Rice growers are short of people who can drive a transplanter straight all day. They want a driverless six-row riding rice transplanter. One person on the bund loads seedlings and supervises. The same person must be able to climb on, switch to hand control and drive it along farm tracks.

It works an eight-hour day in flooded paddies, in mud, sun and spray. It may stop to refuel or recharge, for ten minutes at a time. A stop must be within reach at the controls, from beside the machine and from the bund. Any stop, or loss of electric power, must halt the machine and hold it.

The buyer is a specialist maker selling through dealers, who repair with ordinary workshop tools and stock common wear parts. The maker fabricates and assembles small farm machinery in lots. It cannot justify hardened moulds, and has a few fitters with hand tools and a hoist.

| Need | Target or limit |
|---|---|
| Volume | 100 a year |
| Rows | 6, 300 mm apart |
| Hill spacing | 120 ± 10 mm |
| Planting depth | adjustable, 15 to 30 mm |
| Seedling mats | 280 × 580 × 25 mm, 6 kg |
| Payload | 72 kg of mats ready to plant, 6 mats spare |
| Run between refills | at least 200 m |
| Field speed | 1.4 m/s |
| Error from planned line | 50 mm at most |
| Mud over hardpan | 120 to 200 mm |
| Turning radius, machine's middle | 1.8 m at most |
| Planting gear raised for bunds | 500 mm within 3 s |
| Farm ramp, loaded | drive and hold at 15° |
| Clearance under the middle, gear raised | at least 350 mm |
| Person on seat or step | 900 N |
| Length × width × height | 3.3 × 2.4 × 3.0 m at most |
| Mass without mats | 750 kg at most |
| Electric supply | 12 V |

## Design

I start with the weight the mud must carry. I allow 680 kg for the machine, 72 kg of mats on the planter, 36 kg in reserve and 90 kg of rider: 878 kg, or 8.6 kN. If mud resists with a quarter of that, driving takes 2.15 kN, or 3.0 kW at 1.4 m/s. A 15° ramp takes 8.6 × sin 15° = 2.2 kN.

Batteries would be quiet, but short stops add little charge, and 3.0 kW for eight hours is 24 kWh, about 160 kg at 150 Wh/kg. They replace 49 kg of engine and full tank, so the machine reaches 791 kg before any planting power. I take an 8.3 kW petrol engine and accept refuelling.

**One drive line for ground and hills**

A belt drives a hydrostatic transmission, which gives stepless speed and returns to neutral by itself. From its motor to the rear wheels the ratio is 4 × 3 × 72/13 = 66.5, and to the front wheels 4 × 4 × 3 = 48. The wheel radii, 450 and 325 mm, stand in the same proportion, so the axles do not fight. At 2,250 rpm the machine does 1.6 m/s. The motor's rated 24 N m gives about 1,500 N m at the rear axle after losses, or 3.3 kN at the ground.

Planting must follow the wheels. A 13:18 chain takes it from the propeller shaft, so the rotors turn 3 × 72/13 × 13/18 = 12 times per rear wheel turn. With two claws per rotor that is 24 hills in 2,827 mm, or 118 mm each. A crank with one claw would need 710 rpm at 1.4 m/s; the two-arm rotor needs half. Five eccentric gears in each rotor keep the arms from turning over and swing them through the cut. A 90 N m torque limiter guards against stones.

The traverse screw moves the mats 14 mm per cut, 20 cuts per 280 mm stroke, and the belts then feed 11 mm. One mat gives 580/11 × 20 = 1,050 hills, or 124 m. Two mats in line give 248 m, which is why each lane, with its extension, reaches about 1,090 mm up the slope. The second mat overhangs by some 70 mm at the start.

**Keeping the mats upright while lifting**

A single 600 mm swing arm would tilt the platform by about 49° for a 500 mm lift. I use a parallelogram of 600 mm links, which lifts 600 × (sin 28° + sin 32°) = 600 mm without tilting. The ram lies on its diagonal. At 140 bar a 40 mm bore pushes 17.6 kN; at the top, its worst place, that lifts 17.6 × 160/698 = 4.0 kN. Unit and mats weigh about 2.2 kN, estimated. At 5 l/min the 155 mm stroke takes 2.3 s. The links also sink 96 mm below the planting pose, so the floats follow mud from 198 down to 102 mm deep. A sensor on the centre float works the lift valve. Two springs centre the unit in roll.

**Steering by servo or by hand**

On hard ground a front wheel with 2.1 kN on it, 100 mm outside its kingpin, resists with about 0.7 × 2.1 × 100 = 147 N m. The tie rods act on levers of about 104 mm at both ends, so two wheels ask about 2 × 147 = 294 N m at the sector, and little more at full lock. The servo gives 1.27 × 30 × 10.5 = 400 N m before losses. A hydraulic booster adds up to 25 × 10.5 = 262 N m, and also helps the rider. With 70 kg of weights at the front ends of the rails, each front wheel would carry some 0.5 kN more and the two ask 2 × 0.7 × 2.6 × 100 = 364 N m, which takes servo and booster together. A permanently geared servo would make the rider turn its 30:1 reducer backwards, so a dog clutch on the column frees it, and a switch then inhibits the drive. The servo needs 48 V, from a converter on the 12 V supply.

At full lock the inner wheel stands at 45° and the outer at 27°. The radius is 1,050/tan 45° + 500 = 1,550 mm, enough to enter the next pass but one.

The antennas stand over 2.3 m up, where 1° of tilt shifts them 41 mm, nearly the whole line allowance. Attitude sensing is therefore essential. Two satellite antennas 1,080 mm apart give heading even at standstill.

**Stopping without current**

Both stop buttons and the remote receiver sit in the coil circuit of one contactor. It cuts the ignition, the outputs and the current that holds two actuator clutches. The transmission returns to neutral and a spring applies the wet disc brake. Released, the spring pulls about 650 N on 70 mm, or 46 N m; the actuator holds it off with 750 N on 100 mm, 75 N m. The ramp asks 2,230 × 0.45/16.6 = 60 N m of a brake rated at 120.

**Structure and how it is made**

Two S355 rails, 40 × 60 × 5 mm, span 960 mm between axle pads. The raised planting unit bends them most: 2.2 kN about 940 mm behind the rear pads puts some 1,030 N m into each rail, or 115 MPa across its bolt holes, a third of the yield stress; fatigue of the welds there, under measured jolts, has to be worked out. A person on the outer step puts 900 × 0.664 = 598 N m into a 30 × 30 × 3 mm joist if it gets no help: 225 MPa, so the joists are S355 too. Sleeves through the hollow sections keep the M10 screws from crushing them.

Welded tube and laser-cut plate need only fixtures, so they make the frame, links and racks. Gear housings are sand castings with 2° of draft and 2.5 mm of machining stock: aluminium where they mainly hold gears, ductile iron in the axles, which carry the wheels. In front, a 60 mm swivel tube carries the wheel load, so the drive shaft inside carries only its gears' forces. The large body covers are thermoformed ASA on open moulds; the floats are hollow HDPE mouldings. Engine, transmission, differential, bevel gears, brake, booster, ram, valve and all electronics but the control board are bought, as are standard bearings and seals that dealers can stock.

The harness follows the right rail on welded tie bridges; antenna cables come down the right rack into the control box. Hydraulic hoses cross under the floor, clear of the feet.

Assembly starts with the welded frame, then steering gear, axles and planting gearbox. Engine, brake controls, lift and battery follow while the top is open. Deck, column, racks and control box come next, then covers, bins and wheels. The planting unit is built aside and hung last. For refuelling, two thumb screws free the bonnet, and the headlamp is unplugged. A claw changes with two screws.

**Check against the brief**

- Volume: met in the choice of tooling, with no hardened moulds.
- Rows: met, six at 300 mm. Hill spacing: 118 mm without slip; to be tested in mud, where slip shortens it.
- Depth: met, 10 to 35 mm in five settings.
- Mats and payload: met, 72 kg on the lanes and six on shelves. Refill run: met, 248 m without slip.
- Speed: geared for 1.6 m/s; 1.4 m/s under full mud and planting load is to be tested. Line error: to be tested.
- Mud depth: met, 102 to 198 mm with the unit at planting height and below, and deeper as it rises.
- Turning: met, 1.55 m. Lift: 600 mm in 2.3 s at the hitch, but 500 mm isn't assured everywhere: a 5° lean lowers the outer float's edge by 70 mm and the float's own droop by 26 mm, which leaves about 504 mm on an estimated lean.
- Ramp: missed. The drive has 3.3 kN for 2.2 kN, or for 2.4 kN with 70 kg of front weights, but holding is not assured, since the spring drops to about 250 N once applied, and the lever, turned by 30°, leaves it an arm of only 58 mm: if the brake needs all 650 N on 70 mm for its 120 N m, that leaves 120 × (250 × 58)/(650 × 70) = 38 N m for the ramp's 60, or 65 with the weights. Front-wheel grip uphill with the full planter raised is still to be tested.
- Clearance: met, 400 mm under the planting gearbox. Hub housings hang lower, beside the wheels.
- Person: met on the side step at 225 of 355 MPa; the stirrup below it is to be tested. Each seat hoop sees about 450 × 415/4 = 47 N m, or 52 MPa.
- Size: met, 2.98 m at mid-lift, 2.17 m and 2.70 m over the aerial.
- Mass: 680 kg estimated, and up to the limit of 750 kg with front weights; to be weighed. Supply: met, 12 V.
- Working day: the 8-litre tank needs refilling during it; the interval, and a refill within ten minutes, are to be tested.
- Mud, sun and spray: not shown yet; the seals and the heat in the control box need a trial.
- Hand control: provided. Stops: missed on the left, since the outside button is on the right only, and all of them fail if the one contactor's contacts weld shut; stopping distance is to be tested.

Nothing on board detects a person or obstacle, so the supervisor must watch; that can't stay so. Some weak spots stay open. Full steering power draws about 38 A at 12 V, nearly all that the alternator gives, so the battery covers peaks; its charge over a day has to be worked out. Lifted with full mats at the end of the traverse, the unit leans about 5°, estimated, and needs stiffer roll springs. At the lowest, fully rolled position, I estimate only 10 mm between platform and deck, and 12 mm between floats and paddles; if tolerances and flexing use that up, the roll stops must sit closer. Eccentric gears also vary in backlash, so the arms may rattle; a trial run must show whether the gears need closer tolerances.

**Rolling back on ramps, running into people**

The model that follows still lacks these five changes, and each of them holds up its release:

- A longer, softer brake spring must keep more pull once applied. Its force has to be worked out from the brake's cam torque, and the actuator must still hold it off.
- Weights on the front ends of the rails must keep the front wheels down uphill. Weighed axle loads set their size; the mass limit leaves 70 kg for all five changes.
- The left rack needs a stop button too, in the same coil circuit. Its bracket and the path of its cable across the machine have to be worked out.
- Person detectors facing the way it drives must open that circuit from beyond the stopping distance, and keep it open until the supervisor resets it. They must act only when the machine drives itself, or they would stop a rider on farm tracks; spray may cause false stops.
- A second contactor in series must still cut the current if the first one's contacts weld shut. Its place and wiring have to be worked out.

design.py (build123d, millimetres) builds the pieces and their assembly, and ends with product, the parts list, where each made piece names the folder of its shop programs. Its other words: bodies: what moves as one, the first standing still; joins: how the copies of a body hold; joints: a tree, each at 0 in the pose drawn; stops: copies that meet at the end of a range; loops: pins that close a linkage; couples: gears, screws, belts and cables; followers: pushed along until they touch; rolls: how it runs on the floor; springs: their two ends; cables: drawn only; order: each copy with the way it comes from, and how far; show: about six seconds of the product at work; along: threaded on before the wire is fixed; carries: the load of its use; yearly: how many are made in a year; spec: the ratings, loads, sizes and flows of such a product; drives: what moves each axis; tools: tool points with their payload; unit: two parts of one bought reducer or screw; harnesses: wires and cables with their ends, holds and runs, cut to length. Part 1 of 7:

FILE: design.py
"""Driverless six-row riding rice transplanter. X forward, Y left, Z up; the origin is on the hardpan under the rear axle."""
import math
from collections import defaultdict
from contextlib import contextmanager
from functools import cache

from build123d import *


# Fits and allowances
TIGHT = 0.012  # on a shaft under a bearing, gear or hub: m5
PLAY = 0.06  # off a shaft that runs in a reamed bore
LEAD_IN = 0.5
STOCK = 2.5  # machining allowance of the castings
DRAFT = 2
# Screws in tapped holes take medium threadlocker, case joints flange sealant; the axles run in oil, the planting unit in grease
CLEAR = {3: 3.4, 4: 4.5, 5: 5.5, 6: 6.6, 8: 9, 10: 11, 12: 13.5, 16: 17.5}  # ISO 273
PITCH = {3: 0.5, 4: 0.7, 5: 0.8, 6: 1, 8: 1.25, 10: 1.5, 12: 1.75, 14: 2, 16: 2}
HEXAGON = {4: (7, 2.8, 3.2), 5: (8, 3.5, 4.7), 6: (10, 4, 5.2), 8: (13, 5.3, 6.8), 10: (16, 6.4, 8.4), 12: (18, 7.5, 10.8), 16: (24, 10, 14.8)}  # flats, head, nut
BEARINGS = {"6004": (20, 42, 12), "6007": (35, 62, 14), "6203": (17, 40, 12), "6204": (20, 47, 14), "6205": (25, 52, 15), "32005": (25, 47, 15)}
KEYS = {16: (5, 5, 3), 17: (5, 5, 3), 20: (6, 6, 3.5), 25: (8, 7, 4)}  # DIN 6885 by shaft: width, height, depth in the shaft
CIRCLIPS = {16: (15.2, 1), 20: (19, 1.2)}  # DIN 471 by shaft: groove, thickness
RING_DOWELS = {6: (10, 8), 8: (12, 10), 10: (14, 12)}  # by screw: diameter, length

# Wheels
WHEELBASE = 1050
TRACK = 1200
FRONT_R = 325
REAR_R = 450
FRONT_RIM = (278, 34, 3)  # radius, tube, wall
REAR_RIM = (405, 34, 3)
SPOKES = 3
SPOKE = (28, 4)
HUB_D = 56

# Frame
RAIL = (40, 60, 5)  # box section: width, height, wall
RAIL_Y = 200
RAIL_X = (20, 1640)
RAIL_Z = 656
RAIL_TOP = RAIL_Z + RAIL[1] / 2
RAIL_LOW = RAIL_Z - RAIL[1] / 2
JOIST = (30, 30, 3)
POST = (40, 40, 4)
SLEEVE = (18, 3.5)  # welded through a hollow section and dressed flush, where an M10 bolt clamps it
JOIST_X = (495, 925, 1205)
BEARER_Y = (340, 475, 610, 755, 884)
FOOTWELL_Y = (50, 145, 255)
FENDER_Y = 450
FENDER_BEARER_Y = (315, 405, 495, 585)
PANEL = 5
FLOOR_Z = RAIL_TOP + JOIST[1]  # underside of the floor
FLOOR_TOP = FLOOR_Z + PANEL
FLOOR_X = (480, 1425)
FLOOR_Y = 610
STEP_Y = 900
TREAD = 15
DECK_Z = 940  # underside of the rear deck
DECK_X = (-115, 425)  # the tail lies under the platform
REAR_JOIST_X = 290
TAIL_SCREW_X = DECK_X[0] + 20
BUMPER_Z = 572

# Body
SEAM_X = 1280  # between bonnet and console
DASH_Z = 1170
SKIN = 3
BONNET = [(230, 170, 0), (1677, 1477, 0), (1200, 1120, -165)]  # half width, nose and tail: at the floor, at the dash, belly
COVER_X = (320, 905)
COVER_Y = 285
COVER_TOP = 1088
COVER_WALL = 4.5
SEAT_X = 710
SEAT_BOLTS = [(x, y) for x in (-100, 40) for y in (-70, 70)]
HANDRAIL_Y = 685
BIN_AT = (272, 878)
BIN_Z = (1190, 1465)

# Racks and antennas
RACK_X = 1398
RACK_Y = 700
RACK_SPAN = 205
RACK_Z = (1006, 1990)
SHELF_Z = (1112, 1517, 1922)
SHELF_AT = (1425, 875)
SHELF = (620, 310, 24)
OUTRIGGER_Z = 505
ARCH_Z = 2297
ANTENNA_Y = 540
WHIP_Y = (-425, 0, 410)
MAT = (580, 280, 25)

# Drive line
AXLE_Z = 540
KINGPIN_Y = 500
KINGPIN_DROP = AXLE_Z - FRONT_R
CASE_WALL = 6
CASE_SPLIT = 38
CASE_FACE = 80  # flange faces of both centre cases, each side of the middle
FLANGE_D = 116
FLANGE_BOLTS = [(x, y) for x in (-33, 33) for y in (-33, 33)]
FIRST_STAGE = (2, 17, 68)  # module, teeth, teeth
SECOND_STAGE = (2.5, 17, 68)
FINAL_STAGE = (3, 13, 72)
SHIFT = 0.3  # profile shift of pinions under 17 teeth
MITRE_BACK, PINION_BACK, CROWN_BACK, AXLE_MITRE_BACK, HUB_PINION_BACK = 38, 74, 36, 44, 80  # mounting distances
AXLE_FLATS, MITRE_FLATS = 30, 21  # hexagons under gears and hubs
# The HST relieves at 134 N m on the countershaft; a front wheel slips at 650 N m, which is 217 N m in its half shaft and kingpin
AXLE_MITRE = (4, 16, 16, 15, AXLE_MITRE_BACK, 38, MITRE_FLATS)  # module, teeth, the mate's teeth, face, back, hub, flats
HUB_PINION = (4, 12, 36, 22, HUB_PINION_BACK, 34, 19)
HUB_CROWN = (4, 36, 12, 22, CROWN_BACK, 50, AXLE_FLATS)
MITRE = (3.5, 15, 15, 13, MITRE_BACK, 34, MITRE_FLATS)
END_MITRE = (*MITRE[:-1], 17)
REAR_PINION = (3.5, 12, 36, 19, PINION_BACK, 32, 17)
REAR_CROWN = (3.5, 36, 12, 19, CROWN_BACK, 50, AXLE_FLATS)
QUENCH_PLAY = 0.15  # a broached gear still slides on after hardening
COUNTER_X = -SECOND_STAGE[0] * (SECOND_STAGE[1] + SECOND_STAGE[2]) / 2  # from the front axle
INPUT_X = COUNTER_X - FIRST_STAGE[0] * (FIRST_STAGE[1] + FIRST_STAGE[2]) / 2
FINAL_CENTRES = FINAL_STAGE[0] * (FINAL_STAGE[1] + FINAL_STAGE[2]) / 2
CROSS_X = math.sqrt(FINAL_CENTRES**2 - (AXLE_Z - REAR_R) ** 2)
CARRIER_LENGTH = 118
PAD_BOLTS = 40
CRANK = (660, 800)
EXHAUST = (105, 862)  # side, height
PUMP_OFFSET = 80
BELT_Y = 250
PULLEY_R = (70, 90, 40)  # engine, pump, tensioner: 26 m/s and 315 N of pull
TENSIONER_AT = (94, -104)  # from the crankshaft: toward the pump, and across
TENSIONER_PIVOT = (890, RAIL_Z)
ACTUATOR_STROKE = 80
ACTUATOR_PINS = 245  # at half stroke
CONTROL_LEVER = 100
ROD_TRAVEL = {1: (-ACTUATOR_STROKE / 2, ACTUATOR_STROKE / 2), -1: (0, 50)}  # HST from neutral, brake from released
PEDAL_PIVOT = (1285, 570)
PEDAL_Y = -329
PEDAL_SWING = 30

# Steering; under the dash
COLUMN_FOOT = (1328, 0, 658)
COLUMN_LEAN = 15
STEERING_STAGE = (2, 12, 126)  # 10.5 : 1
STEERING_IDLER = 17  # teeth; between pinion and sector, so that the wheels turn the way that the steering wheel does
SECTOR_X = -145
CLUTCH_STAGE = (2, 45, 45)
SERVO_X = CLUTCH_STAGE[0] * CLUTCH_STAGE[1]
STEERING_LOCK = 36
BOOSTER_HEIGHT = 280
DASH_HEIGHT = 570  # along the column
DASH_CROWN = 0.15  # its top meets the mould first, and stays thicker
WHEEL_HEIGHT = 650

# Lift
LINK_LENGTH = 600
LINK_DOWN, LINK_UP = 28, 32
LINK_SINK = 11  # below the planting pose: the floats then lie on 100 mm of mud
RAM_TRAVEL = (-30, 155)
LINK_GAP = 160
LINK_Y = 162
LINK_BORE = 20.3  # for pins of 20 through welded pieces
HITCH_X = CROSS_X - LINK_LENGTH * math.cos(math.radians(LINK_DOWN))
HITCH_Z = RAIL_Z - LINK_LENGTH * math.sin(math.radians(LINK_DOWN))
CHEEK_Y = 136
CYLINDER_Y = -62
LUG_Y = (CYLINDER_Y - 20.5, CYLINDER_Y + 20.5)  # they carry both pins close beside the cylinder's eyes
ROLL_Z = 450
ROLL_RANGE = 8
ROLL_SPRING_Z = 552
PTO_Y = 82
PTO_SKEW = 30  # from the upright, of the plane in which the planting shaft bends
PTO_RISE = 94

# Planting unit
ROWS = 6
ROW_PITCH = 300
ROW_Y = [(k - (ROWS - 1) / 2) * ROW_PITCH for k in range(ROWS)]
CASE_Y = (-2 * ROW_PITCH, 0, 2 * ROW_PITCH)
UNIT_Z = 358
BEAM = (50, 70, 4)
BEAM_X = -615
BEAM_BACK = BEAM_X - BEAM[0] / 2
BEAM_TOP = UNIT_Z + BEAM[1] / 2
BEAM_HALF = 860
LINE_X = -718  # the shaft that drives the three chains
CHAIN_PITCH = 12.7  # ISO 606 08B
CHAIN_CENTRES = 23 * CHAIN_PITCH
ROTOR_X = LINE_X - CHAIN_CENTRES
PTO_REAR = (-535, PTO_Y, UNIT_Z)
PTO_FRONT = (85, PTO_Y + PTO_RISE * math.tan(math.radians(PTO_SKEW)), UNIT_Z + PTO_RISE)  # under the rear axle: both joints work at 10 degrees
ROTOR_GEAR = (2, 21, 0, 0.05)  # module, teeth, shift, backlash
SUN_FLATS, PLANET_FLATS = 21, 15  # hexagons keep the timing
ECCENTRIC = 2  # swings each arm 22 degrees up and down
GEAR_CENTRES = 42.2
ARM_RADIUS = 2 * GEAR_CENTRES
ROD_LINE = 44  # push rod above the arm's axis
CLAW_TIP = 125
CLAW_SEAT = 61
ARM_DIP = 48  # of the push rod, with the rotor level
FEED_STAGE = (2, 30, 30)
SCREW_OFFSET = (36, 48)
SCREW_LEAD = 28  # 14 a cut, 20 cuts a stroke
STROKE = 280
PLATFORM_FOOT = (-835, 0, 412)
SLOPE = 55
LANE_STRAIGHT = 490
LANE_R = 1400
LANE_ARC = 15
ROLLER_S = (115, 400)
ROLLER_N = -30
FEED_BELT_Y = 58
SOIL_Z = 198
DEPTH_SHAFT = (-615, 298)
FLOAT_PIN = (-860, 268)
DEPTH_RANGE = 3  # degrees each way: planting depth 10 to 35
FLOAT_PITCH = 5  # degrees each way, about its rear pin

X, Y, Z = Vector(1, 0, 0), Vector(0, 1, 0), Vector(0, 0, 1)
SIDES = (1, -1)
HAND = {1: "left", -1: "right"}
CUT = Mode.SUBTRACT
CENTRE = [(0, 0)]
ALONG_X = Plane.YZ  # spots are (y, z)
ALONG_Y = Plane.ZX  # spots are (z, x)


# ---------------------------------------------------------------- Sketches and features


def sin(angle):
    return math.sin(math.radians(angle))


def cos(angle):
    return math.cos(math.radians(angle))


def tan(angle):
    return math.tan(math.radians(angle))


def polar(r, angle, centre=(0, 0)):
    return (centre[0] + r * cos(angle), centre[1] + r * sin(angle))


def swung(spot, angle, centre):
    return polar(math.dist(spot, centre), math.degrees(math.atan2(spot[1] - centre[1], spot[0] - centre[0])) + angle, centre)


def ring_of(r, count, start=0):
    return [polar(r, start + 360 * k / count) for k in range(count)]


def grid(xs, ys):
    return [(x, y) for x in xs for y in ys]


def both(spots):
    """The spots and their mirror images across X."""
    return [*spots, *((p[0], -p[1], *p[2:]) for p in reversed(spots) if p[1])]


def outline(points, r=0):
    with BuildSketch() as sketch:
        area = sum(a[0] * b[1] - a[1] * b[0] for a, b in zip(points, [*points[1:], points[0]]))
        Polygon(*(points if area > 0 else points[::-1]), align=None)
        if r:
            fillet(sketch.vertices(), r)
    return sketch.sketch


def oblong(x0, x1, y0, y1, r=0):
    return outline([(x0, y0), (x1, y0), (x1, y1), (x0, y1)], r)


def hull(circles, grow=0):
    """A band drawn round circles (x, y, r), which are listed counter-clockwise."""
    pairs = list(zip(circles, [*circles[1:], circles[0]]))
    normals = [math.degrees(math.atan2(b[1] - a[1], b[0] - a[0]) - math.acos((a[2] - b[2]) / math.dist(a[:2], b[:2]))) for a, b in pairs]
    with BuildSketch() as sketch:
        with BuildLine():
            for (a, b), before, after in zip(pairs, [normals[-1], *normals], normals):
                ThreePointArc(*(polar(a[2] + grow, before + (after - before) % 360 * k / 2, a) for k in range(3)))
                Line(polar(a[2] + grow, after, a), polar(b[2] + grow, after, b))
        make_face()
    return sketch.sketch


def slot(a, b, width):
    return hull([(*a, width / 2), (*b, width / 2)])


def prism(sketches, z0, z1, plane=Plane.XY, mode=Mode.ADD):
    faces = [plane.offset(z0) * face for sketch in (sketches if isinstance(sketches, list) else [sketches]) for face in sketch.faces()]
    return extrude(faces, z1 - z0, dir=plane.z_dir, mode=mode)


def block(x0, x1, y0, y1, z0, z1, r=0, mode=Mode.ADD):
    return prism(oblong(x0, x1, y0, y1, r), z0, z1, mode=mode)


def drafted(sketch, z0, z1, draft=DRAFT, r=0, plane=Plane.XY, mode=Mode.ADD):
    """An extrusion that narrows from z0 to z1, where its edge is rounded."""
    face = Plane.XY.offset(z0) * sketch.face()
    with BuildPart() as lump:
        extrude(face if face.normal_at().Z * (z1 - z0) > 0 else -face, abs(z1 - z0) + 1, taper=draft)
        split(bisect_by=Plane.XY.offset(z1), keep=Keep.BOTTOM if z1 > z0 else Keep.TOP)
        if r:
            fillet(lump.edges().group_by(Axis.Z)[-1 if z1 > z0 else 0], r)
    add(plane * lump.part, mode=mode)


def turned(profile, spots=CENTRE, plane=Plane.XY, mode=Mode.ADD):
    """A profile of (radius, height) revolved at each spot."""
    solid = Solid.revolve(Plane.XZ * outline(profile).face(), 360, Axis.Z)
    add([plane.location * Pos(spot) * solid for spot in spots], mode=mode)


def rod(d, z0, z1, spots=CENTRE, plane=Plane.XY, mode=Mode.ADD):
    add([plane.location * Pos(*spot, min(z0, z1)) * Solid.make_cylinder(d / 2, abs(z1 - z0)) for spot in spots], mode=mode)


def bore(d, z0, z1, spots=CENTRE, plane=Plane.XY):
    rod(d, z0, z1, spots, plane, CUT)


def seat(d, mouth, floor, spots=CENTRE, plane=Plane.XY):
    """A bore with a lead-in at its mouth."""
    lead = math.copysign(LEAD_IN, floor - mouth)
    turned([(0, mouth), (d / 2 + LEAD_IN, mouth), (d / 2, mouth + lead), (d / 2, floor), (0, floor)], spots, plane, CUT)


def dowel_seats(d, spots, face=0, way=1, plane=Plane.XY):
    size, length = RING_DOWELS[d]
    seat(size, face, face + way * (length / 2 + 0.2), spots, plane)


def boss(d, z0, z1, spots=CENTRE, plane=Plane.XY, mode=Mode.ADD):
    """A cast boss, d across at its free end z1."""
    turned([(0, z0), (d / 2 + abs(z1 - z0) * tan(DRAFT), z0), (d / 2, z1), (0, z1)], spots, plane, mode)


def shaft(start, *steps, hole=0):
    """Steps of (diameter, end) along Z, with a lead-in at both ends."""
    profile, z = [], start
    for d, end in steps:
        profile += [(d / 2, z), (d / 2, end)]
        z = end
    first, last = profile[0][0], profile[-1][0]
    profile = [(first - LEAD_IN, start), (first, start + LEAD_IN), *profile[1:-1], (last, z - LEAD_IN), (last - LEAD_IN, z)]
    r, lead = hole / 2, 0.3
    turned(profile + ([(r + lead, z), (r, z - lead), (r, start + lead), (r + lead, start)] if hole else [(0, z), (0, start)]))


def cross_hole(d, *heights):
    bore(d, -60, 60, [(z, 0) for z in heights], ALONG_Y)


def keyseat(d, middle, length):
    width, _, depth = KEYS[d]
    prism(slot((0, middle - (length - width) / 2), (0, middle + (length - width) / 2), width), d / 2 - depth, d / 2 + 1, ALONG_X, CUT)


def keyway(d, z0, z1):
    width, height, depth = KEYS[d]
    block(0, d / 2 - depth + height + 0.3, -width / 2 - 0.02, width / 2 + 0.02, z0, z1, mode=CUT)


def box_tube(section, length, start=0):
    w, h, wall = section
    block(-w / 2, w / 2, -h / 2, h / 2, start, start + length, 1.5 * wall)
    block(wall - w / 2, w / 2 - wall, wall - h / 2, h / 2 - wall, start, start + length, 0.5 * wall, CUT)


def round_tube(d, wall, length, start=0):
    rod(d, start, start + length)
    bore(d - 2 * wall, start, start + length)


def bent(d, wall, radius, points):
    """Tube or rod, bent at each inner point."""
    with BuildLine() as path:
        FilletPolyline(*points, radius=radius)
    with BuildSketch(Plane(points[0], z_dir=Vector(points[1]) - Vector(points[0]))) as section:
        Circle(d / 2)
        if wall:
            Circle(d / 2 - wall, mode=CUT)
    sweep(section.sketch, path.wire())


def strip(points, t):
    """Both edges of a band of thickness t that lies to the left of the points."""
    ways = [(Vector(b) - Vector(a)).normalized() for a, b in zip(points, points[1:])]
    normals = [Z.cross(way) for way in (ways[0], *ways, ways[-1])]
    return [Vector(p) for p in points], [Vector(p) + (a + b) * (t / (1 + a.dot(b))) for p, a, b in zip(points, normals, normals[1:])]


def band(points, t, r):
    """Sheet to the left of the points, folded at each inner one with an inside radius r."""
    near, far = strip(points, t)
    with BuildSketch() as section:
        add(outline([(p.X, p.Y) for p in near + far[::-1]]))
        for k in range(1, len(points) - 1):
            left = (near[k] - near[k - 1]).cross(near[k + 1] - near[k]).Z > 0
            for corner, radius in ((far[k] if left else near[k], r), (near[k] if left else far[k], r + t)):
                fillet(section.vertices().sort_by_distance(corner)[0], radius)
    return section.sketch


def folded(points, t, z0, z1, r=None, plane=Plane.XY):
    prism(band(points, t, r or t), z0, z1, plane)


def tub(circles, depth, wall, ears, ear_d, ear_height, r=8):
    """Half a cast case: open at z = 0, with stock on the joint face and an ear for each bolt."""
    drafted(hull(circles), -STOCK, depth, r=r)
    boss(ear_d, -STOCK, ear_height, ears)
    drafted(hull(circles, -wall), -STOCK, depth - wall, r=3, mode=CUT)


def face_off(z, plane=Plane.XY, keep=Keep.TOP):
    split(bisect_by=plane.offset(z), keep=keep)


def gap_angle(m, teeth, shift, backlash, r):
    """Half the angle of the gap that a 20 degree hob leaves at radius r."""
    pitch_r, widest = m * teeth / 2, 0
    for k in range(121):
        depth = m * (1.25 - k / 48)
        height = pitch_r + shift * m - depth
        half = math.pi * m / 4 + backlash / 2 - depth * tan(20)
        if height <= r + 1e-9:
            reach = math.sqrt(max(r * r - height * height, 0))
            widest = max(widest, *(math.atan2(u, height) - (u - half) / pitch_r for u in (reach, -reach)))
    return math.degrees(widest)


@cache
def spur(m, teeth, shift=0, backlash=0.2):
    """An involute wheel with a tooth on +X."""
    root, step = m * (teeth / 2 + shift - 1.25), 360 / teeth
    flank = [(r, step / 2 - gap_angle(m, teeth, shift, backlash, r)) for r in (root + 2.25 * m * f for f in (0, 0.08, 0.22, 0.4, 0.6, 0.8, 1))]
    edges = []
    for k in range(teeth):
        rise, fall = ([Vector(polar(r, k * step + way * half)) for r, half in flank] for way in (-1, 1))
        edges += [Edge.make_spline(rise), Edge.make_line(rise[-1], fall[-1]), Edge.make_spline(fall[::-1]), Edge.make_line(fall[0], polar(root, (k + 1) * step - flank[0][1]))]
    return Face(Wire(edges))


def toe_face(m, teeth, mate, width, *_):
    """From a bevel gear's apex to the face at its small end."""
    cone = math.degrees(math.atan2(teeth, mate))
    return round((m * mate / 2 + 1.25 * m * sin(cone)) * (1 - 2 * width * sin(cone) / (m * teeth)), 1)


def make_bevel_gear(m, teeth, mate, width, back, hub_d, flats):
    """A straight bevel gear: the apex at the origin, a tooth on +X, the back of its hub at z = back."""
    cone, face = math.degrees(math.atan2(teeth, mate)), toe_face(m, teeth, mate, width)
    length, virtual = m * teeth / 2 / sin(cone), m * teeth / 2 / cos(cone)
    toe = 1 - width / length
    section = lambda up: (length * sin(cone) + up * cos(cone), length * cos(cone) - up * sin(cone))
    flank = []
    for up in (-1.25 * m, -0.4 * m, 0.25 * m, 0.85 * m):
        half = 90 * m / virtual - gap_angle(m, 2 * virtual / m, 0, 0.35, virtual + up)
        flank.append(((virtual + up) * cos(half) - virtual, (virtual + up) * sin(half)))
    flank[0] = (-1.6 * m, flank[0][1])
    heel = [Vector(section(up)[0], across, section(up)[1]) for up, across in both(flank)]
    tooth = Solid.make_loft([Wire.make_polygon([p * f for p in heel]) for f in (toe + 0.01, 0.99)], ruled=True)
    r, z = section(-1.25 * m)
    rim = [(r, z + 6), (hub_d / 2, z + 6)] if r > hub_d / 2 + 6 else [(hub_d / 2, z + 1)]
    with BuildPart() as p:
        turned([(0, face), (r * toe, face), (r, z), *rim, (hub_d / 2, back), (0, back)])
        add([Rot(0, 0, 360 * k / teeth) * tooth for k in range(teeth)])
        hexagon(flats, 0, back, CUT)
    return p.part


def gear_seat(gear, apex, way=1):
    """A shaft's end for a bevel gear, whose back lies that way from its apex: a hexagon, and a stub with a circlip's groove."""
    face, (groove, t), back, flats = toe_face(*gear), CIRCLIPS[16], gear[4], gear[6]
    stub = [(0, 3.5), (7.5, 3.5), (8, 3), (8, t + 0.1), (groove / 2, t + 0.1), (groove / 2, 0), (0, 0)]
    hexagon(flats + 0.02, *sorted((apex + way * face, apex + way * back)))
    turned([(r, apex + way * (face - z)) for r, z in stub])


# ---------------------------------------------------------------- Places, bodies and the order of assembly

PLACES, BODIES, ORDER = defaultdict(list), defaultdict(list, chassis=[]), []
JOINS, JOINTS, LOOPS, COUPLES, FOLLOWERS, STOPS, SPRINGS, CABLES = [], [], [], [], [], [], [], []
BENCH = [ORDER]
WITH = "in the same step as the copy before"


def at(origin=(0, 0, 0), z=Z, x=None):
    """A place whose Z and X axes point along z and x."""
    return Plane(origin, x_dir=x if x is not None else Y if abs(Vector(z).normalized().X) > 0.99 else X, z_dir=z).location


def lift(z, turn=0):
    return Pos(0, 0, z) * Rot(0, 0, turn)


def flip(z=0):
    return at((0, 0, z), -Z)


def upright(y):
    """For a plate drawn in side view, with its left face at y."""
    return at((0, y, 0), -Y)


def point(place, *local):
    return (place * Pos(*local)).position


def heading(place, local=Z):
    return point(place, local) - place.position


def meshing(place, teeth, mate, mate_teeth):
    """A gear's place, turned until one of its gaps takes a tooth of its mate."""
    seen = lambda spot: math.degrees(math.atan2(spot.Y, spot.X))
    phase = seen(point(place.inverse() * mate, Z)) * teeth + seen(point(mate.inverse() * place, Z)) * mate_teeth
    return place * lift(0, (round(phase, 6) % 360 - 180) / teeth)


def listed(vector):
    return [round(v, 5) for v in Vector(vector)]


def coming(piece):
    """The name of the next copy of a piece."""
    return f"{piece}-{len(PLACES[piece]) + 1}"


def latest():
    """The copy that the last step has put."""
    return ORDER[-1]["put"][0]


def step(name, way, travel):
    way_in = {"path": [listed(move) for move in way]} if isinstance(way, list) else {"from": listed(way), "travel": travel}
    return {"put": [name], **(way_in if BENCH[-1] else {})}


def put(piece, place, body="chassis", way=1, travel=60, **joins):
    """Places a copy. It comes from way: a vector, a list of moves, or 1 or -1 along its own Z axis."""
    name = coming(piece)
    PLACES[piece].append(place)
    BODIES[body].append(name)
    if way is WITH:
        BENCH[-1][-1]["put"].append(name)
    else:
        BENCH[-1].append(step(name, heading(place) * way if isinstance(way, int) else way, travel))
    for kind, others in joins.items():
        JOINS.extend([name, other, kind] for other in ([others] if isinstance(others, str) else others))
    return name


@contextmanager
def group(name, way, travel=60):
    """What is put inside is built aside, and then comes in as one."""
    BENCH.append([])
    yield
    steps = BENCH.pop()
    BENCH[-1] += [{"group": name, "steps": steps}, step("@" + name, way, travel)]


def screws(kind, d, length, face, spots=CENTRE, body="chassis", grip=0, singly=False, then=None):
    """Screws whose heads bear on a face; with a grip, each takes a lock nut. Then: a move from under an overhang, its Y away from the middle."""
    out = lambda spot, travel: [heading(face) * travel, Vector(then.X, then.Y * math.copysign(1, point(face, spot).Y), then.Z)] if then else 1
    names = [put(f"{kind} M{d}x{length}", face * Pos(spot), body, WITH if k and not singly else out(spot, length + 2), length + 2) for k, spot in enumerate(spots)]
    for k, spot in enumerate(spots if grip else []):
        put(f"Nut M{d}", face * Pos(spot) * flip(-grip), body, WITH if k and not singly else out(spot, grip - length - 2), length - grip + 2)
    return names


def bearing(size, place, inner, outer, way=1, travel=60):
    """Inner and outer are the body and the copy that each ring is fixed to."""
    put(f"Bearing {size} inner", place, inner[0], way, travel, press=inner[1])
    return put(f"Bearing {size} outer", place, outer[0], WITH, press=outer[1])  # a push fit with retaining compound, against a shoulder


def key(d, length, place, body, shaft_name):
    # Keys, hexagons and cross pins carry the torque
    width, height, depth = KEYS[d]
    return put(f"Key {width}x{height}x{length}", place * at((d / 2 - depth, 0, 0), X, Z), body, 1, 8, press=shaft_name)


def cross_pin(d, length, place, body, through, way=1):
    return put(f"Spring pin {d}x{length}", place * at((0, -length / 2, 0), Y), body, way, length + 2, press=through)


def clipped_gear(piece, gear, apex, body, axle):
    wheel = put(piece, apex, body, -1, 40, press=axle)
    put("Circlip 16", apex * flip(toe_face(*gear) - 0.05), body, travel=10, snap=axle)
    return wheel


def ring_dowels(d, face, spots, host, body="chassis"):
    """Round two of a joint's screws: they keep the bores of both halves in line."""
    size, length = RING_DOWELS[d]
    for spot in spots:
        put(f"Ring dowel {size}x{length}", face * Pos(*spot, -length / 2), body, travel=length, press=host)


def joint(name, on, place, kind="hinge", **more):
    JOINTS.append({"name": name, "type": kind, "on": on, "moves": name, "at": listed(place.position), "axis": listed(heading(place)), **more})


def loop(first, second, place, **more):
    LOOPS.append({"between": [first, second], "at": listed(place.position), "axis": listed(heading(place)), **more})


def couple(follows, drive, between, **more):
    COUPLES.append({"follows": follows, "drive": drive, "between": between, **more})


def tapped(d, spots, z0, z1, plane=Plane.XY, male=False):
    return [{"male": male, "d": d, "pitch": PITCH[d], "from": listed(plane.from_local_coords((*p, z0))), "to": listed(plane.from_local_coords((*p, z1)))} for p in spots]


def fine(d, z0, z1, male=False):
    return [{"male": male, "d": d, "pitch": 1.5, "from": [0, 0, z0], "to": [0, 0, z1]}]


# ---------------------------------------------------------------- Standard parts


def hexagon(flats, z0, z1, mode=Mode.ADD):
    prism(outline(ring_of(flats / 2 / cos(30), 6)), z0, z1, mode=mode)


def make_bolt(d, length):
    with BuildPart() as p:
        rod(d, -length, 0)
        hexagon(HEXAGON[d][0], 0, HEXAGON[d][1])
    return p.part


def make_cap_screw(d, length):
    with BuildPart() as p:
        rod(d, -length, 0)
        rod({3: 5.5, 4: 7, 5: 8.5, 6: 10, 8: 13, 10: 16, 12: 18}[d], 0, d)
        hexagon(0.8 * d, 0.45 * d, d, CUT)
    return p.part


def make_button_screw(d, length):
    with BuildPart() as p:
        turned([(0, -length), (d / 2, -length), (d / 2, 0), (0.875 * d, 0), (0.85 * d, 0.2 * d), (0.4 * d, 0.55 * d), (0, 0.55 * d)])
        hexagon(0.6 * d, 0.2 * d, d, CUT)
    return p.part


def make_countersunk_screw(d, length):
    with BuildPart() as p:
        turned([(0, -length), (d / 2, -length), (d / 2, -0.62 * d), (1.12 * d, 0), (0, 0)])
        hexagon(0.6 * d, -0.4 * d, 0, CUT)
    return p.part


def make_set_screw(d, length):
    with BuildPart() as p:
        rod(d, -length, 0)
        hexagon(d / 2, -0.4 * d, 0, CUT)
    return p.part


def make_nut(d):
    flats, _, height = HEXAGON[d]
    with BuildPart() as p:
        hexagon(flats, 0, height)
        rod(0.9 * flats, height, height + (1.8 if d == 4 else 0.3 * d))
        bore(d, 0, 2 * d)
    return p.part


def make_washer(hole, d, t):
    with BuildPart() as p:
        round_tube(d, (d - hole) / 2, t)
    return p.part


def make_ring(size, outer):
    hole, d, width = BEARINGS[size]
    race = hole + 0.32 * (d - hole)
    with BuildPart() as p:
        rod(d if outer else race, 0, width)
        bore(race + 0.1 if outer else hole, 0, width)
        for z in (0, width - 0.5) if outer else ():  # the seals lie back from both faces
            bore(d - 0.3 * (d - hole), z, z + 0.5)
    return p.part


def make_key(width, height, length):
    with BuildPart() as p:
        prism(slot(((width - length) / 2, 0), ((length - width) / 2, 0), width), 0, height)
    return p.part


def make_spring_pin(d, length):
    with BuildPart() as p:
        round_tube(d, d / 5, length)
    return p.part


def make_dowel(d, length):
    with BuildPart() as p:
        shaft(0, (d, length))
    return p.part


def make_seal(hole, d, width):
    with BuildPart() as p:
        turned([(hole / 2, 0), (d / 2, 0), (d / 2, width), (hole / 2 + 1, width), (hole / 2 + 1, 2), (hole / 2, 1)])
    return p.part


def make_bush(hole, d, length):
    with BuildPart() as p:
        shaft(0, (d, length), hole=hole)
    return p.part


def make_circlip(d):
    groove, t = CIRCLIPS[d]
    with BuildPart() as p:
        rod(1.3 * d, 0, t, [(-0.6, 0)])
        block(0.4 * d, 0.7 * d, -d / 4, d / 4, 0, t)
        bore(groove, 0, t)
        block(0, d, -1, 1, 0, t, mode=CUT)
    return p.part


# ---------------------------------------------------------------- Frame: MAG welded in a fixture, then powder coated

COLUMN = at(COLUMN_FOOT, (-sin(COLUMN_LEAN), 0, cos(COLUMN_LEAN)), (cos(COLUMN_LEAN), 0, sin(COLUMN_LEAN)))
STEERING_EARS = both([(35, 0), (-33, 105), (-138, 142), (-180, 30)])
SECTOR_TIP = STEERING_STAGE[0] * (STEERING_STAGE[2] / 2 + 1 - SHIFT)
SECTOR_HALF = 41.4
SECTOR_FLANK = [(0, 14), polar(SECTOR_TIP - 6, SECTOR_HALF)]
FLANK_AT_LOCK = Pos(SECTOR_X, 0) * lift(0, STEERING_LOCK) * at(SECTOR_FLANK[0], Z, Vector(SECTOR_FLANK[1]) - Vector(SECTOR_FLANK[0]))
IDLER_CENTRES = [STEERING_STAGE[0] * ((STEERING_IDLER + teeth) / 2 + shift) for teeth, shift in zip(STEERING_STAGE[1:], (SHIFT, -SHIFT))]  # from the pinion, from the sector
IDLER_ANGLE = math.degrees(math.acos((SECTOR_X**2 + IDLER_CENTRES[1] ** 2 - IDLER_CENTRES[0] ** 2) / (-2 * SECTOR_X * IDLER_CENTRES[1])))
IDLER_AT = polar(IDLER_CENTRES[1], IDLER_ANGLE, (SECTOR_X, 0))
STEERING_STOPS = [swung(spot, IDLER_ANGLE, (SECTOR_X, 0)) for spot in both([tuple(point(FLANK_AT_LOCK, 100, 6.6))[:2]])]  # screw heads that the sector meets at full lock
BOOSTER_BOLTS = grid((-30, 30), (-48, 48))
ANGLE_SENSOR_BOLTS = [(SECTOR_X, -24), (SECTOR_X, 24)]
ENGINE_FEET = grid((-110, 110), (-125, 125))
CLUTCH_PLATE_X = 150
FLAG = 28  # from a link's pin to the bolt that locks it
FLOOR_SCREWS = (-585, -310, 310, 585)
TREAD_SCREWS = (650, 830)
NOSE_SCREWS = [(FLOOR_X[1] + 15, y) for y in (-470, -280, 280, 470)] + [(1615, y) for y in (-RAIL_Y, RAIL_Y)]
TANK_BOLTS = grid((1500,), (-135, 135))
DECK_SCREWS = (-560, -340, -250, 250, 340, 560)
HANDRAIL_FEET = (-10, 385)
STAND_BOLTS = grid((-80, 80), (-65, 5))
BIN_BOLTS = grid((-80, 80), (-55, 55))
STAND_X = 315
BATTERY_AT = (550, -345, 470)
BATTERY_BOLTS = [(0, -76), (0, 76)]
VALVE_AT = (385, 90, RAIL_LOW)
BUMPER = (32, 2, 90, [(x, y, BUMPER_Z) for x, y in both([(RACK_X, RACK_Y - 20), (RACK_X, 610), (1600, 530), (1722, 200)])])
STIRRUP = (22, 2, 44, [(-155, 0, 0), (-155, 0, -170), (-155, 45, -345), (155, 45, -345), (155, 0, -170), (155, 0, 0)])
SEAT_HOOP_Z = COVER_TOP - COVER_WALL - 8 - 12.5
SEAT_LEGS = (420, 835)
FOOT_BOLTS = [(-32, 0), (32, 0)]
SEAT_HOOP = (25, 2.5, 60, [(SEAT_LEGS[0], 0, RAIL_TOP + 5), *((x, 0, SEAT_HOOP_Z) for x in SEAT_LEGS), (SEAT_LEGS[1], 0, RAIL_TOP + 5)])


def make_frame_rail():
    with BuildPart() as p:
        box_tube(RAIL, RAIL_X[1] - RAIL_X[0], RAIL_X[0])
        cross_hole(SLEEVE[0] + 0.2, *(x + s * PAD_BOLTS for x in (CROSS_X, WHEELBASE) for s in SIDES))
        bore(SLEEVE[0] + 0.2, -30, 30, [(0, TENSIONER_PIVOT[0])], ALONG_X)
        bore(LINK_BORE, -30, 30, [(0, CROSS_X)], ALONG_X)
        bore(6, 10, 30, [(0, CROSS_X + FLAG)], ALONG_X)
        bore(6, 20, 31, [(NOSE_SCREWS[-1][0], 0)], ALONG_Y)
        bore(8, 20, 31, [(x + foot, 0) for x in SEAT_LEGS for foot, _ in FOOT_BOLTS], ALONG_Y)
    return p.part


def make_floor_joist():
    with BuildPart() as p:
        box_tube(JOIST, 2 * STEP_Y, -STEP_Y)
        bore(6, 10, 16, [(y, 0) for y in (*FLOOR_SCREWS, *TREAD_SCREWS, *(-y for y in TREAD_SCREWS))], ALONG_Y)
    return p.part


def make_nose_joist():
    with BuildPart() as p:
        box_tube((60, 30, 3), 980, -490)
        bore(6, 10, 16, [(y, -15) for _, y in NOSE_SCREWS[:4]] + [(y, 15) for y in FLOOR_SCREWS[1:3]], ALONG_Y)
    return p.part


def make_floor_bearer():
    with BuildPart() as p:
        box_tube(JOIST, JOIST_X[1] - JOIST_X[0] - JOIST[0])
    return p.part


def make_short_bearer():
    with BuildPart() as p:
        box_tube(JOIST, JOIST_X[2] - JOIST_X[1] - JOIST[0])
    return p.part


def make_rail_sleeve():
    with BuildPart() as p:
        round_tube(*SLEEVE, RAIL[1])
    return p.part


def make_short_sleeve():
    with BuildPart() as p:
        round_tube(*SLEEVE, POST[1])
    return p.part


def make_tower_post():
    with BuildPart() as p:
        box_tube(POST, DECK_Z - JOIST[1] - RAIL_TOP)
        cross_hole(LINK_BORE, RAIL_Z + LINK_GAP - RAIL_TOP)
        bore(6, 10, 30, [(RAIL_Z + LINK_GAP - RAIL_TOP + FLAG, 0)], ALONG_Y)
    return p.part


def make_deck_joist():
    with BuildPart() as p:
        box_tube(JOIST, 2 * STEP_Y, -STEP_Y)
        bore(6, 10, 16, [(y, 0) for y in DECK_SCREWS], ALONG_Y)
    return p.part


def make_fender_bearer():
    with BuildPart() as p:
        box_tube(JOIST, CROSS_X - JOIST[0] / 2 - DECK_X[0], DECK_X[0])
        bore(6, 10, 16, [(TAIL_SCREW_X, 0)], ALONG_Y)
    return p.part


def stringer(side):
    """The edge of a side step: low beside the floor, up over the rear wheel, and turned in at the front."""
    low, high = FLOOR_Z + 10, DECK_Z + 3
    plan = [(DECK_X[0], side * STEP_Y), (1255, side * STEP_Y), (1345, side * 740)]
    with BuildPart() as p:
        folded(plan[::side], 4, low - 55, high, 6)
        prism(outline([(DECK_X[1] + 15, high), (FLOOR_X[0] + 10, low), (1400, low), (1400, high)]), -1000, 1000, Plane.XZ, CUT)
        prism(outline([(DECK_X[0], high - 50), (DECK_X[1] - 20, high - 50), (FLOOR_X[0] - 25, low - 55), (DECK_X[0], low - 55)]), -1000, 1000, Plane.XZ, CUT)
    return p.part


def make_left_stringer():
    return stringer(1)


def make_right_stringer():
    return stringer(-1)


def make_wing_plate():
    with BuildPart() as p:
        block(DECK_X[0], DECK_X[1], FLOOR_Y + 2, STEP_Y, 0, 3, 3)
        bore(CLEAR[8], 0, 3, grid(HANDRAIL_FEET, (HANDRAIL_Y - 32, HANDRAIL_Y + 32)))
        bore(CLEAR[6], 0, 3, shifted(STAND_BOLTS, STAND_X, BIN_AT[1]))
        bore(16, 0, 3, grid((-90, -50, 40, 140), (760, 810, 860)))
    return p.part


def make_riser_rung():
    with BuildPart() as p:
        round_tube(20, 2, STEP_Y - FLOOR_Y - 5)
    return p.part


def make_stirrup():
    with BuildPart() as p:
        bent(*STIRRUP)
    return p.part


def make_stirrup_tread():
    with BuildPart() as p:
        block(-110, 110, -30, 30, 0, 3, 8)
        bore(16, 0, 3, grid(range(-80, 81, 40), (-17, 17)))
    return p.part


def make_outrigger():
    with BuildPart() as p:
        box_tube((40, 60, 4), 2 * RACK_Y - POST[1], POST[1] / 2 - RACK_Y)
    return p.part


def make_outrigger_hanger():
    with BuildPart() as p:
        box_tube(POST, RAIL_LOW - OUTRIGGER_Z - 30)
    return p.part


def make_rack_post():
    with BuildPart() as p:
        box_tube(POST, RACK_Z[0] - 10 - OUTRIGGER_Z + 30)
    return p.part


def make_post_cap():
    with BuildPart() as p:
        block(-75, 75, -20, 20, 0, 10, 6)
        bore(CLEAR[10], 0, 10, [(-55, 0), (55, 0)])
    return p.part


def make_bumper():
    with BuildPart() as p:
        bent(*BUMPER)
    return p.part


def make_steering_plate():
    inside = RAIL_Y - RAIL[0] / 2
    with BuildPart() as p:
        block(-190, 52, -inside, inside, -8, 0, 4)
        bore(26, -8, 0)
        bore(12, -8, 0, [IDLER_AT])
        bore(14, -8, 0, [(SECTOR_X, 0)])
        bore(8, -8, 0, STEERING_EARS + BOOSTER_BOLTS + STEERING_STOPS)
        bore(4, -8, 0, ANGLE_SENSOR_BOLTS)
    return p.part


def make_engine_bearer():
    with BuildPart() as p:
        block(-30, 30, -RAIL_Y + 5, RAIL_Y - 5, 0, 8, 4)
        bore(CLEAR[8], 0, 8, [(0, y) for _, y in ENGINE_FEET[:2]])
    return p.part


def make_valve_bearer():
    with BuildPart() as p:
        block(-35, 35, -RAIL_Y + 5, RAIL_Y - 5, 0, 4, 4)
        bore(CLEAR[6], 0, 4, [(0, VALVE_AT[1] + s * 25) for s in SIDES])
        bore(4, 0, 4, [(0, -VALVE_AT[1] + s * 25) for s in SIDES])
    return p.part


def make_clutch_plate():
    inside, axis = RAIL_Y - RAIL[0] / 2, PTO_FRONT[1:]
    with BuildPart() as p:
        prism(outline([(-inside, RAIL_LOW + 8), (90, RAIL_LOW + 8), (90, axis[1] - 44), (inside, axis[1] - 44), (inside, RAIL_TOP), (-inside, RAIL_TOP)], 4), 0, 6)
        bore(50, 0, 6, [axis])
        prism([slot((y - 2, z), (y + 2, z), CLEAR[6]) for y, z in shifted(ring_of(42, 4, 45), *axis)], 0, 6, mode=CUT)  # to tension the chain
        for y in LUG_Y:
            block(y - 5.15, y + 5.15, RAIL_Z, RAIL_TOP + 1, 0, 6, mode=CUT)
    return p.part


def make_battery_tray():
    wall = -RAIL_Y - RAIL[0] / 2 - BATTERY_AT[1]
    with BuildPart() as p:
        folded([(-100, 22), (-100, -3), (wall, -3), (wall, RAIL_Z + 15 - BATTERY_AT[2])], 3, -100, 100, plane=ALONG_X)
        bore(CLEAR[6], -3, 0, BATTERY_BOLTS)
    return p.part


def make_actuator_lug():
    with BuildPart() as p:
        prism(outline([(-25, 36), (-12, -14), (12, -14), (25, 36)], 3), 0, 8)
        bore(6, 0, 8)
    return p.part


def make_seat_hoop():
    with BuildPart() as p:
        bent(*SEAT_HOOP)
    return p.part


def make_foot_plate():
    with BuildPart() as p:
        block(-45, 45, -19, 19, 0, 5, 8)
        bore(CLEAR[8], 0, 5, FOOT_BOLTS + CENTRE)
    return p.part


def make_heat_shield():
    """Between the silencer and the engine cover, with air on both sides"""
    with BuildPart() as p:
        prism(outline(both([(600, RAIL_Y + 4), (480, RAIL_Y + 4), (480, 180), (400, 180)]), 5), -1.5, 0)
    return p.part


def make_seat_plate():
    with BuildPart() as p:
        block(-130, 62, -RAIL_Y - 4, RAIL_Y + 4, 0, 8, 8)
        bore(8, 0, 8, SEAT_BOLTS)
    return p.part


CONTROL_SHAFTS = {1: (WHEELBASE + INPUT_X - 150, 490), -1: (WHEELBASE + COUNTER_X - 20, 490)}  # HST trunnion, brake cam
ACTUATOR_Y = RAIL_Y + 5
ACTUATOR_SPAN = {s: ACTUATOR_PINS + ACTUATOR_STROKE / 2 - ROD_TRAVEL[s][1] for s in SIDES}


def weld_frame():
    across = lambda x, z: at((x, 0, z), Y, -X)
    rails = {1: put("Frame rail", at((0, RAIL_Y, RAIL_Z), X))}
    joists = [put("Floor joist", across(x, FLOOR_Z - 15), way=Z, weld=rails[1]) for x in JOIST_X]
    rails[-1] = put("Frame rail", at((0, -RAIL_Y, RAIL_Z), X), way=-Z, weld=joists)
    pair = list(rails.values())
    put("Steering plate", COLUMN, way=-1, travel=100, weld=pair)
    put("Nose joist", across(FLOOR_X[1], FLOOR_Z - 15), way=Z, weld=pair)
    plate = put("Clutch plate", at((CLUTCH_PLATE_X, 0, 0), X), way=Z, weld=pair)
    bearer = put("Ram bearer", across(CLUTCH_FACE + 30, RAIL_Z - 15), way=-Z, weld=[plate, *pair])
    for y in LUG_Y:
        put("Ram lug", upright(y + 5), way=Z, weld=[plate, bearer])
    for s, (x, e) in grid(SIDES, grid((CROSS_X, WHEELBASE), SIDES)):
        put("Rail sleeve", Pos(x + e * PAD_BOLTS, s * RAIL_Y, RAIL_LOW), weld=rails[s])
    put("Short sleeve", at((TENSIONER_PIVOT[0], RAIL_FACE, TENSIONER_PIVOT[1]), -Y), weld=rails[1])
    put("Valve bearer", Pos(VALVE_AT[0], 0, RAIL_LOW - 4), way=-1, weld=pair)
    put("Battery tray", Pos(BATTERY_AT), way=-Y, weld=rails[-1])
    put("Power plate", POWER_FACE, weld=rails[-1])
    put("Spring post", at((CONTROL_SHAFTS[-1][0] - SPRING_ARM, RAIL[0] / 2 - RAIL_Y, SPRING_POST_Z), Y), weld=rails[-1])
    put("Pedal bracket", upright(PEDAL_Y - PEDAL_ARM[1] - PEDAL_GAP), way=-Z, weld=joists[2])
    for x, _ in ENGINE_FEET[::2]:
        put("Engine bearer", Pos(CRANK[0] + x, 0, RAIL_LOW - 8), way=-1, weld=pair)
    deck_joists = []
    for x in (CROSS_X, REAR_JOIST_X):
        posts = [put("Tower post", Pos(x, s * RAIL_Y, RAIL_TOP), weld=rails[s]) for s in SIDES]
        deck_joists.append(put("Deck joist", across(x, DECK_Z - 15), way=Z, weld=posts))
    hangers = [put("Outrigger hanger", Pos(RACK_X, s * RAIL_Y, OUTRIGGER_Z + 30), way=-1, weld=rails[s]) for s in SIDES]
    outrigger = put("Outrigger", across(RACK_X, OUTRIGGER_Z), way=-Z, weld=hangers)
    for s in SIDES:
        x, z = CONTROL_SHAFTS[s]
        put("Actuator lug", at((x - ACTUATOR_SPAN[s], s * (ACTUATOR_Y - 14) + 4, z + CONTROL_LEVER), -Y), way=-Z, weld=rails[s])
        for y in BEARER_Y:
            put("Floor bearer", at((JOIST_X[0] + 15, s * y, FLOOR_Z - 15), X), way=Z, weld=joists[:2])
        for y in FOOTWELL_Y + BEARER_Y:
            put("Short bearer", at((JOIST_X[1] + 15, s * y, FLOOR_Z - 15), X), way=Z, weld=joists[1:])
        edge = put(f"{HAND[s].title()} stringer", Pos(), way=Y * s, weld=joists + deck_joists)
        for y in FENDER_BEARER_Y:
            put("Fender bearer", at((0, s * y, DECK_Z - 15), X), way=Z, weld=deck_joists[0])
        put("Wing plate", lift(DECK_Z) if s > 0 else flip(DECK_Z + 3), way=Z, weld=[edge, *deck_joists])
        for x, z in ((452, 795), (436, 865)):
            put("Riser rung", at((x, s * STEP_Y, z), Y * -s), way=X, weld=edge)
        put("Row pointer", Pos(1200, s * (STEP_Y + 8), FLOOR_Z - 30), way=Y * s, weld=edge)
        step = Pos(955, s * (STEP_Y + 15), FLOOR_Z - 10) * Rot(0, 0, 90 - 90 * s)
        stirrup = put("Stirrup", step, way=Y * s, weld=edge)
        put("Stirrup tread", step * Pos(0, 45, -334), weld=stirrup)
        post = put("Rack post", Pos(RACK_X, s * RACK_Y, OUTRIGGER_Z - 30), way=Y * s, weld=outrigger)
        put("Post cap", Pos(RACK_X, s * RACK_Y, RACK_Z[0] - 10), weld=post)
    bumper = put("Bumper", Pos(), way=X, weld=["Rack post-1", "Rack post-2"])
    put("Sighting rod", Pos(), weld=bumper)
    for host, spot, out, along in BRIDGES.values():
        put("Tie bridge", at(spot, along.cross(out), along), way=along, travel=30, weld=host)


# ---------------------------------------------------------------- Gear cases and axles

CARRIER_SPIGOT = CARRIER_LENGTH - 10
CARRIER_BOLTS = [(-39, 0), (39, 0)]
GEARBOX_BACK = COUNTER_X - MITRE_BACK - CARRIER_SPIGOT
GEARBOX = [(0, 0, 100), (COUNTER_X, 6, 80), (GEARBOX_BACK + 33, 30, 30), (GEARBOX_BACK + 33, -30, 30), (COUNTER_X, -6, 80)]
GEARBOX_EARS = both([(86, 58), (0, 104), (-110, 90), (-215, 66)])
REAR_NOSE = PINION_BACK + CARRIER_SPIGOT
REAR_CASE = [(0, 0, 78), (REAR_NOSE - 33, -30, 30), (REAR_NOSE - 33, 30, 30)]
REAR_EARS = both([(-66, 49), (45, 77), (145, 65)])
FINAL_CASE = [(0, 0, 122), (FINAL_CENTRES, 0, 52)]
FINAL_EARS = both([(-109, 63), (5, 126), (105, 82), (173, 33)])
FINAL_TILT = math.degrees(math.atan2(AXLE_Z - REAR_R, CROSS_X))
FINAL_BOLTS = [spot for start in (FINAL_TILT - 45, 135 - FINAL_TILT) for spot in ring_of(math.hypot(*FLANGE_BOLTS[0]), 2, start)]
FINAL_SPLIT, FINAL_FACE = KINGPIN_Y + 36, KINGPIN_Y - 46
KNUCKLE_EARS = ring_of(88, 4, 45)
HUB_COVER_D = 166
SWIVEL_BUSH = (60, 70, 55)
SWIVEL_FLANGE = (124, 12)
SWIVEL_TOP = KINGPIN_DROP - AXLE_MITRE_BACK
NECK_TOP = SWIVEL_TOP - SWIVEL_FLANGE[1] - 13
BUSH_TOP = NECK_TOP - 7
BUSH_FOOT = BUSH_TOP - SWIVEL_BUSH[2]
HEAD_BORE = 72  # passes a mitre gear
HEAD_END, HEAD_PAD = 50, 20
HEAD_BOLTS = grid((-45, 45), (-26, 26))
CARRIER_CLIP = CARRIER_LENGTH - 10
CARRIER_WASHER = CARRIER_CLIP - 2
CARRIER_BEARING = CARRIER_WASHER - 15
GEARBOX_DOWELS, REAR_DOWELS, FINAL_DOWELS, KNUCKLE_DOWELS, FLANGE_DOWELS = GEARBOX_EARS[::4], REAR_EARS[::3], FINAL_EARS[::4], KNUCKLE_EARS[::2], FLANGE_BOLTS[::3]
SUCTION_PORT = (-60, 62)
ARM_BOLTS = [(-73, 0), (73, 0)]
HST_BOLTS = [(0, -48), (0, 48)]
BRAKE_BOLTS = [(-26, -26), (26, 26)]
EAR = 14  # height of a cover's ears
OIL_PLUG = 10
OIL_PLUGS = {"Gearbox lid": (29, [(25, 73), (76, 0), (-55, -68)]), "Rear lid": (29, [(72, 44), (90, 0), (72, -44)]), "Final cover": (EAR, both([(-72, 72)])), "Hub cover": (EAR, [(0, -64)])}  # face; drain, level and breather


def turned_over(spots):
    return [(p[0], -p[1], *p[2:]) for p in spots]


def shifted(spots, x, y=0):
    return [(u + x, v + y) for u, v in spots]


def centre_case(circles, ears, nose):
    """The deep half of a centre case, with a pad at x = nose for the bearing carrier."""
    depth, way = CASE_SPLIT + 64, math.copysign(1, nose)
    boss(FLANGE_D, -STOCK, CASE_SPLIT + CASE_FACE + STOCK)
    tub(circles, depth, CASE_WALL, ears, 18, 22)
    drafted(oblong(*sorted((nose + way * (STOCK + 3), nose - way * 20)), -52, 52, 6), -STOCK, depth + 2)


def carrier_seat(nose):
    way = math.copysign(1, nose)
    face_off(nose, ALONG_X, Keep.BOTTOM if nose > 0 else Keep.TOP)
    seat(58, nose, nose - way * 24, [(0, CASE_SPLIT)], ALONG_X)
    bore(8, nose, nose - way * 24, shifted(CARRIER_BOLTS, 0, CASE_SPLIT), ALONG_X)


def flange_face(top, ring_d, width, x=0, bolts=FLANGE_BOLTS, dowels=FLANGE_DOWELS):
    """Faces both sides, and bores the seat of a bearing behind an axle's flange."""
    face_off(0)
    face_off(top, keep=Keep.BOTTOM)
    seat(ring_d, top - 22, top - 22 + width, [(x, 0)])
    seat(ring_d - 7, top, top - 22, [(x, 0)])
    bore(10, top - 26, top, shifted(bolts, x))
    dowel_seats(10, shifted(dowels, x), top, -1)


def blind_seat(d, mouth, width, x=0):
    seat(d, mouth, mouth + width, [(x, 0)])
    bore(d - 7, mouth, mouth + width + 1.5, [(x, 0)])


def gearbox_case_casting():
    with BuildPart() as p:
        boss(92, -STOCK, CASE_SPLIT + CASE_FACE + STOCK, [(COUNTER_X, 0)])
        centre_case(GEARBOX, GEARBOX_EARS, GEARBOX_BACK)
    return p.part


def make_gearbox_case():
    top = CASE_SPLIT + CASE_FACE
    with BuildPart() as p:
        add(gearbox_case_casting())
        flange_face(top, 62, 14)
        seat(47, top - 22, top - 8, [(COUNTER_X, 0)])
        bore(40, top - 22, top, [(COUNTER_X, 0)])
        bore(8, top - 22, top, shifted(BRAKE_BOLTS, COUNTER_X))
        carrier_seat(GEARBOX_BACK)
        bore(8, 0, 22, GEARBOX_EARS)
        dowel_seats(8, turned_over(GEARBOX_DOWELS))
    return p.part


def oil_bosses(cover):
    face, spots = OIL_PLUGS[cover]
    boss(22, face - 5, face + 1.5, spots)


def oil_holes(cover):
    face, spots = OIL_PLUGS[cover]
    bore(OIL_PLUG, face - 11, face, spots)
    bore(18, face, face + 2, spots)


def make_oil_plug():
    with BuildPart() as p:
        shaft(-9, (10, 0), (16, 4))
        hexagon(5, -1, 4, CUT)
    return p.part

def make_breather():
    with BuildPart() as p:
        shaft(-9, (10, 0), (16, 14))
        rod(9, -24, 0, [(8, 0)], ALONG_Y)
        rod(14, -32, -22, [(8, 0)], ALONG_Y)
    return p.part


def oil_plugs(cover, body="chassis"):
    face, spots = OIL_PLUGS[cover]
    for piece, spot in zip(("Oil plug", "Oil plug", "Breather"), spots):
        put(piece, PLACES[cover][-1] * Pos(*spot, face), body, travel=12)


def gearbox_lid_casting():
    with BuildPart() as p:
        boss(FLANGE_D, -STOCK, CASE_FACE - CASE_SPLIT + STOCK, [(0, 0), (INPUT_X, 0)])
        boss(62, -STOCK, 41, [(COUNTER_X, 0)])
        tub(GEARBOX, 64 - CASE_SPLIT, CASE_WALL, GEARBOX_EARS, 18, EAR + 1.5)
        oil_bosses("Gearbox lid")
        boss(30, 24, 33.5, [SUCTION_PORT])
    return p.part


def ear_holes(d, ears, top=60, height=EAR):
    bore(CLEAR[d], 0, height, ears)
    bore(1.75 * d, height, top, ears)


def make_gearbox_lid():
    top = CASE_FACE - CASE_SPLIT
    with BuildPart() as p:
        add(gearbox_lid_casting())
        flange_face(top, 62, 14)
        blind_seat(47, top - 22, 14, COUNTER_X)
        seat(50, top, top - 22, [(INPUT_X, 0)])
        bore(10, top - 22, top, shifted(HST_BOLTS, INPUT_X))
        ear_holes(8, GEARBOX_EARS)
        dowel_seats(8, GEARBOX_DOWELS)
        oil_holes("Gearbox lid")
        bore(16, 18, 32, [SUCTION_PORT])
        bore(26, 32, 34, [SUCTION_PORT])
    return p.part


def rear_case_casting():
    with BuildPart() as p:
        centre_case(REAR_CASE, REAR_EARS, REAR_NOSE)
    return p.part


def make_rear_case():
    with BuildPart() as p:
        add(rear_case_casting())
        flange_face(CASE_SPLIT + CASE_FACE, 52, 15)
        carrier_seat(REAR_NOSE)
        bore(8, 0, 22, REAR_EARS)
        dowel_seats(8, turned_over(REAR_DOWELS))
    return p.part


def rear_lid_casting():
    with BuildPart() as p:
        boss(FLANGE_D, -STOCK, CASE_FACE - CASE_SPLIT + STOCK)
        tub(REAR_CASE, 64 - CASE_SPLIT, CASE_WALL, REAR_EARS, 18, EAR + 1.5)
        oil_bosses("Rear lid")
    return p.part


def make_rear_lid():
    with BuildPart() as p:
        add(rear_lid_casting())
        flange_face(CASE_FACE - CASE_SPLIT, 52, 15)
        ear_holes(8, REAR_EARS)
        dowel_seats(8, REAR_DOWELS)
        oil_holes("Rear lid")
    return p.part


def final_case_casting():
    top = FINAL_SPLIT - FINAL_FACE
    with BuildPart() as p:
        boss(FLANGE_D, -STOCK, top + STOCK, [(FINAL_CENTRES, 0)])
        boss(62, -STOCK, top - 1)
        tub(FINAL_CASE, top - 16, CASE_WALL, FINAL_EARS, 18, 22)
    return p.part


def make_final_case():
    top = FINAL_SPLIT - FINAL_FACE
    with BuildPart() as p:
        add(final_case_casting())
        flange_face(top, 52, 15, FINAL_CENTRES, FINAL_BOLTS, FINAL_BOLTS)  # the left case uses one pair of dowel seats, the right the other
        blind_seat(47, top - 22, 14)
        bore(8, 0, 22, FINAL_EARS)
        dowel_seats(8, turned_over(FINAL_DOWELS))
    return p.part


def wheel_seat():
    """In a cover: the seats of the outer wheel bearing and of the mud seal."""
    face_off(30, keep=Keep.BOTTOM)
    seat(62, 4, 18)
    seat(55, 30, 4)


def final_cover_casting():
    with BuildPart() as p:
        boss(78, -STOCK, 30 + STOCK)
        boss(62, -STOCK, 25, [(FINAL_CENTRES, 0)])
        tub(FINAL_CASE, 12, 8, FINAL_EARS, 18, EAR + 1.5, 5)
        oil_bosses("Final cover")
    return p.part


def make_final_cover():
    with BuildPart() as p:
        add(final_cover_casting())
        face_off(0)
        wheel_seat()
        blind_seat(47, 4, 14, FINAL_CENTRES)
        ear_holes(8, FINAL_EARS)
        dowel_seats(8, FINAL_DOWELS)
        oil_holes("Final cover")
    return p.part


def hub_cover_casting():
    with BuildPart() as p:
        boss(78, -STOCK, 30 + STOCK)
        boss(HUB_COVER_D - 1, -STOCK, 12)
        boss(18, -STOCK, EAR + 1.5, KNUCKLE_EARS)
        boss(HUB_COVER_D - 15, -STOCK, 4, mode=CUT)
        oil_bosses("Hub cover")
    return p.part


def make_hub_cover():
    with BuildPart() as p:
        add(hub_cover_casting())
        face_off(0)
        wheel_seat()
        ear_holes(8, KNUCKLE_EARS)
        dowel_seats(8, KNUCKLE_DOWELS)
        oil_holes("Hub cover")
    return p.part
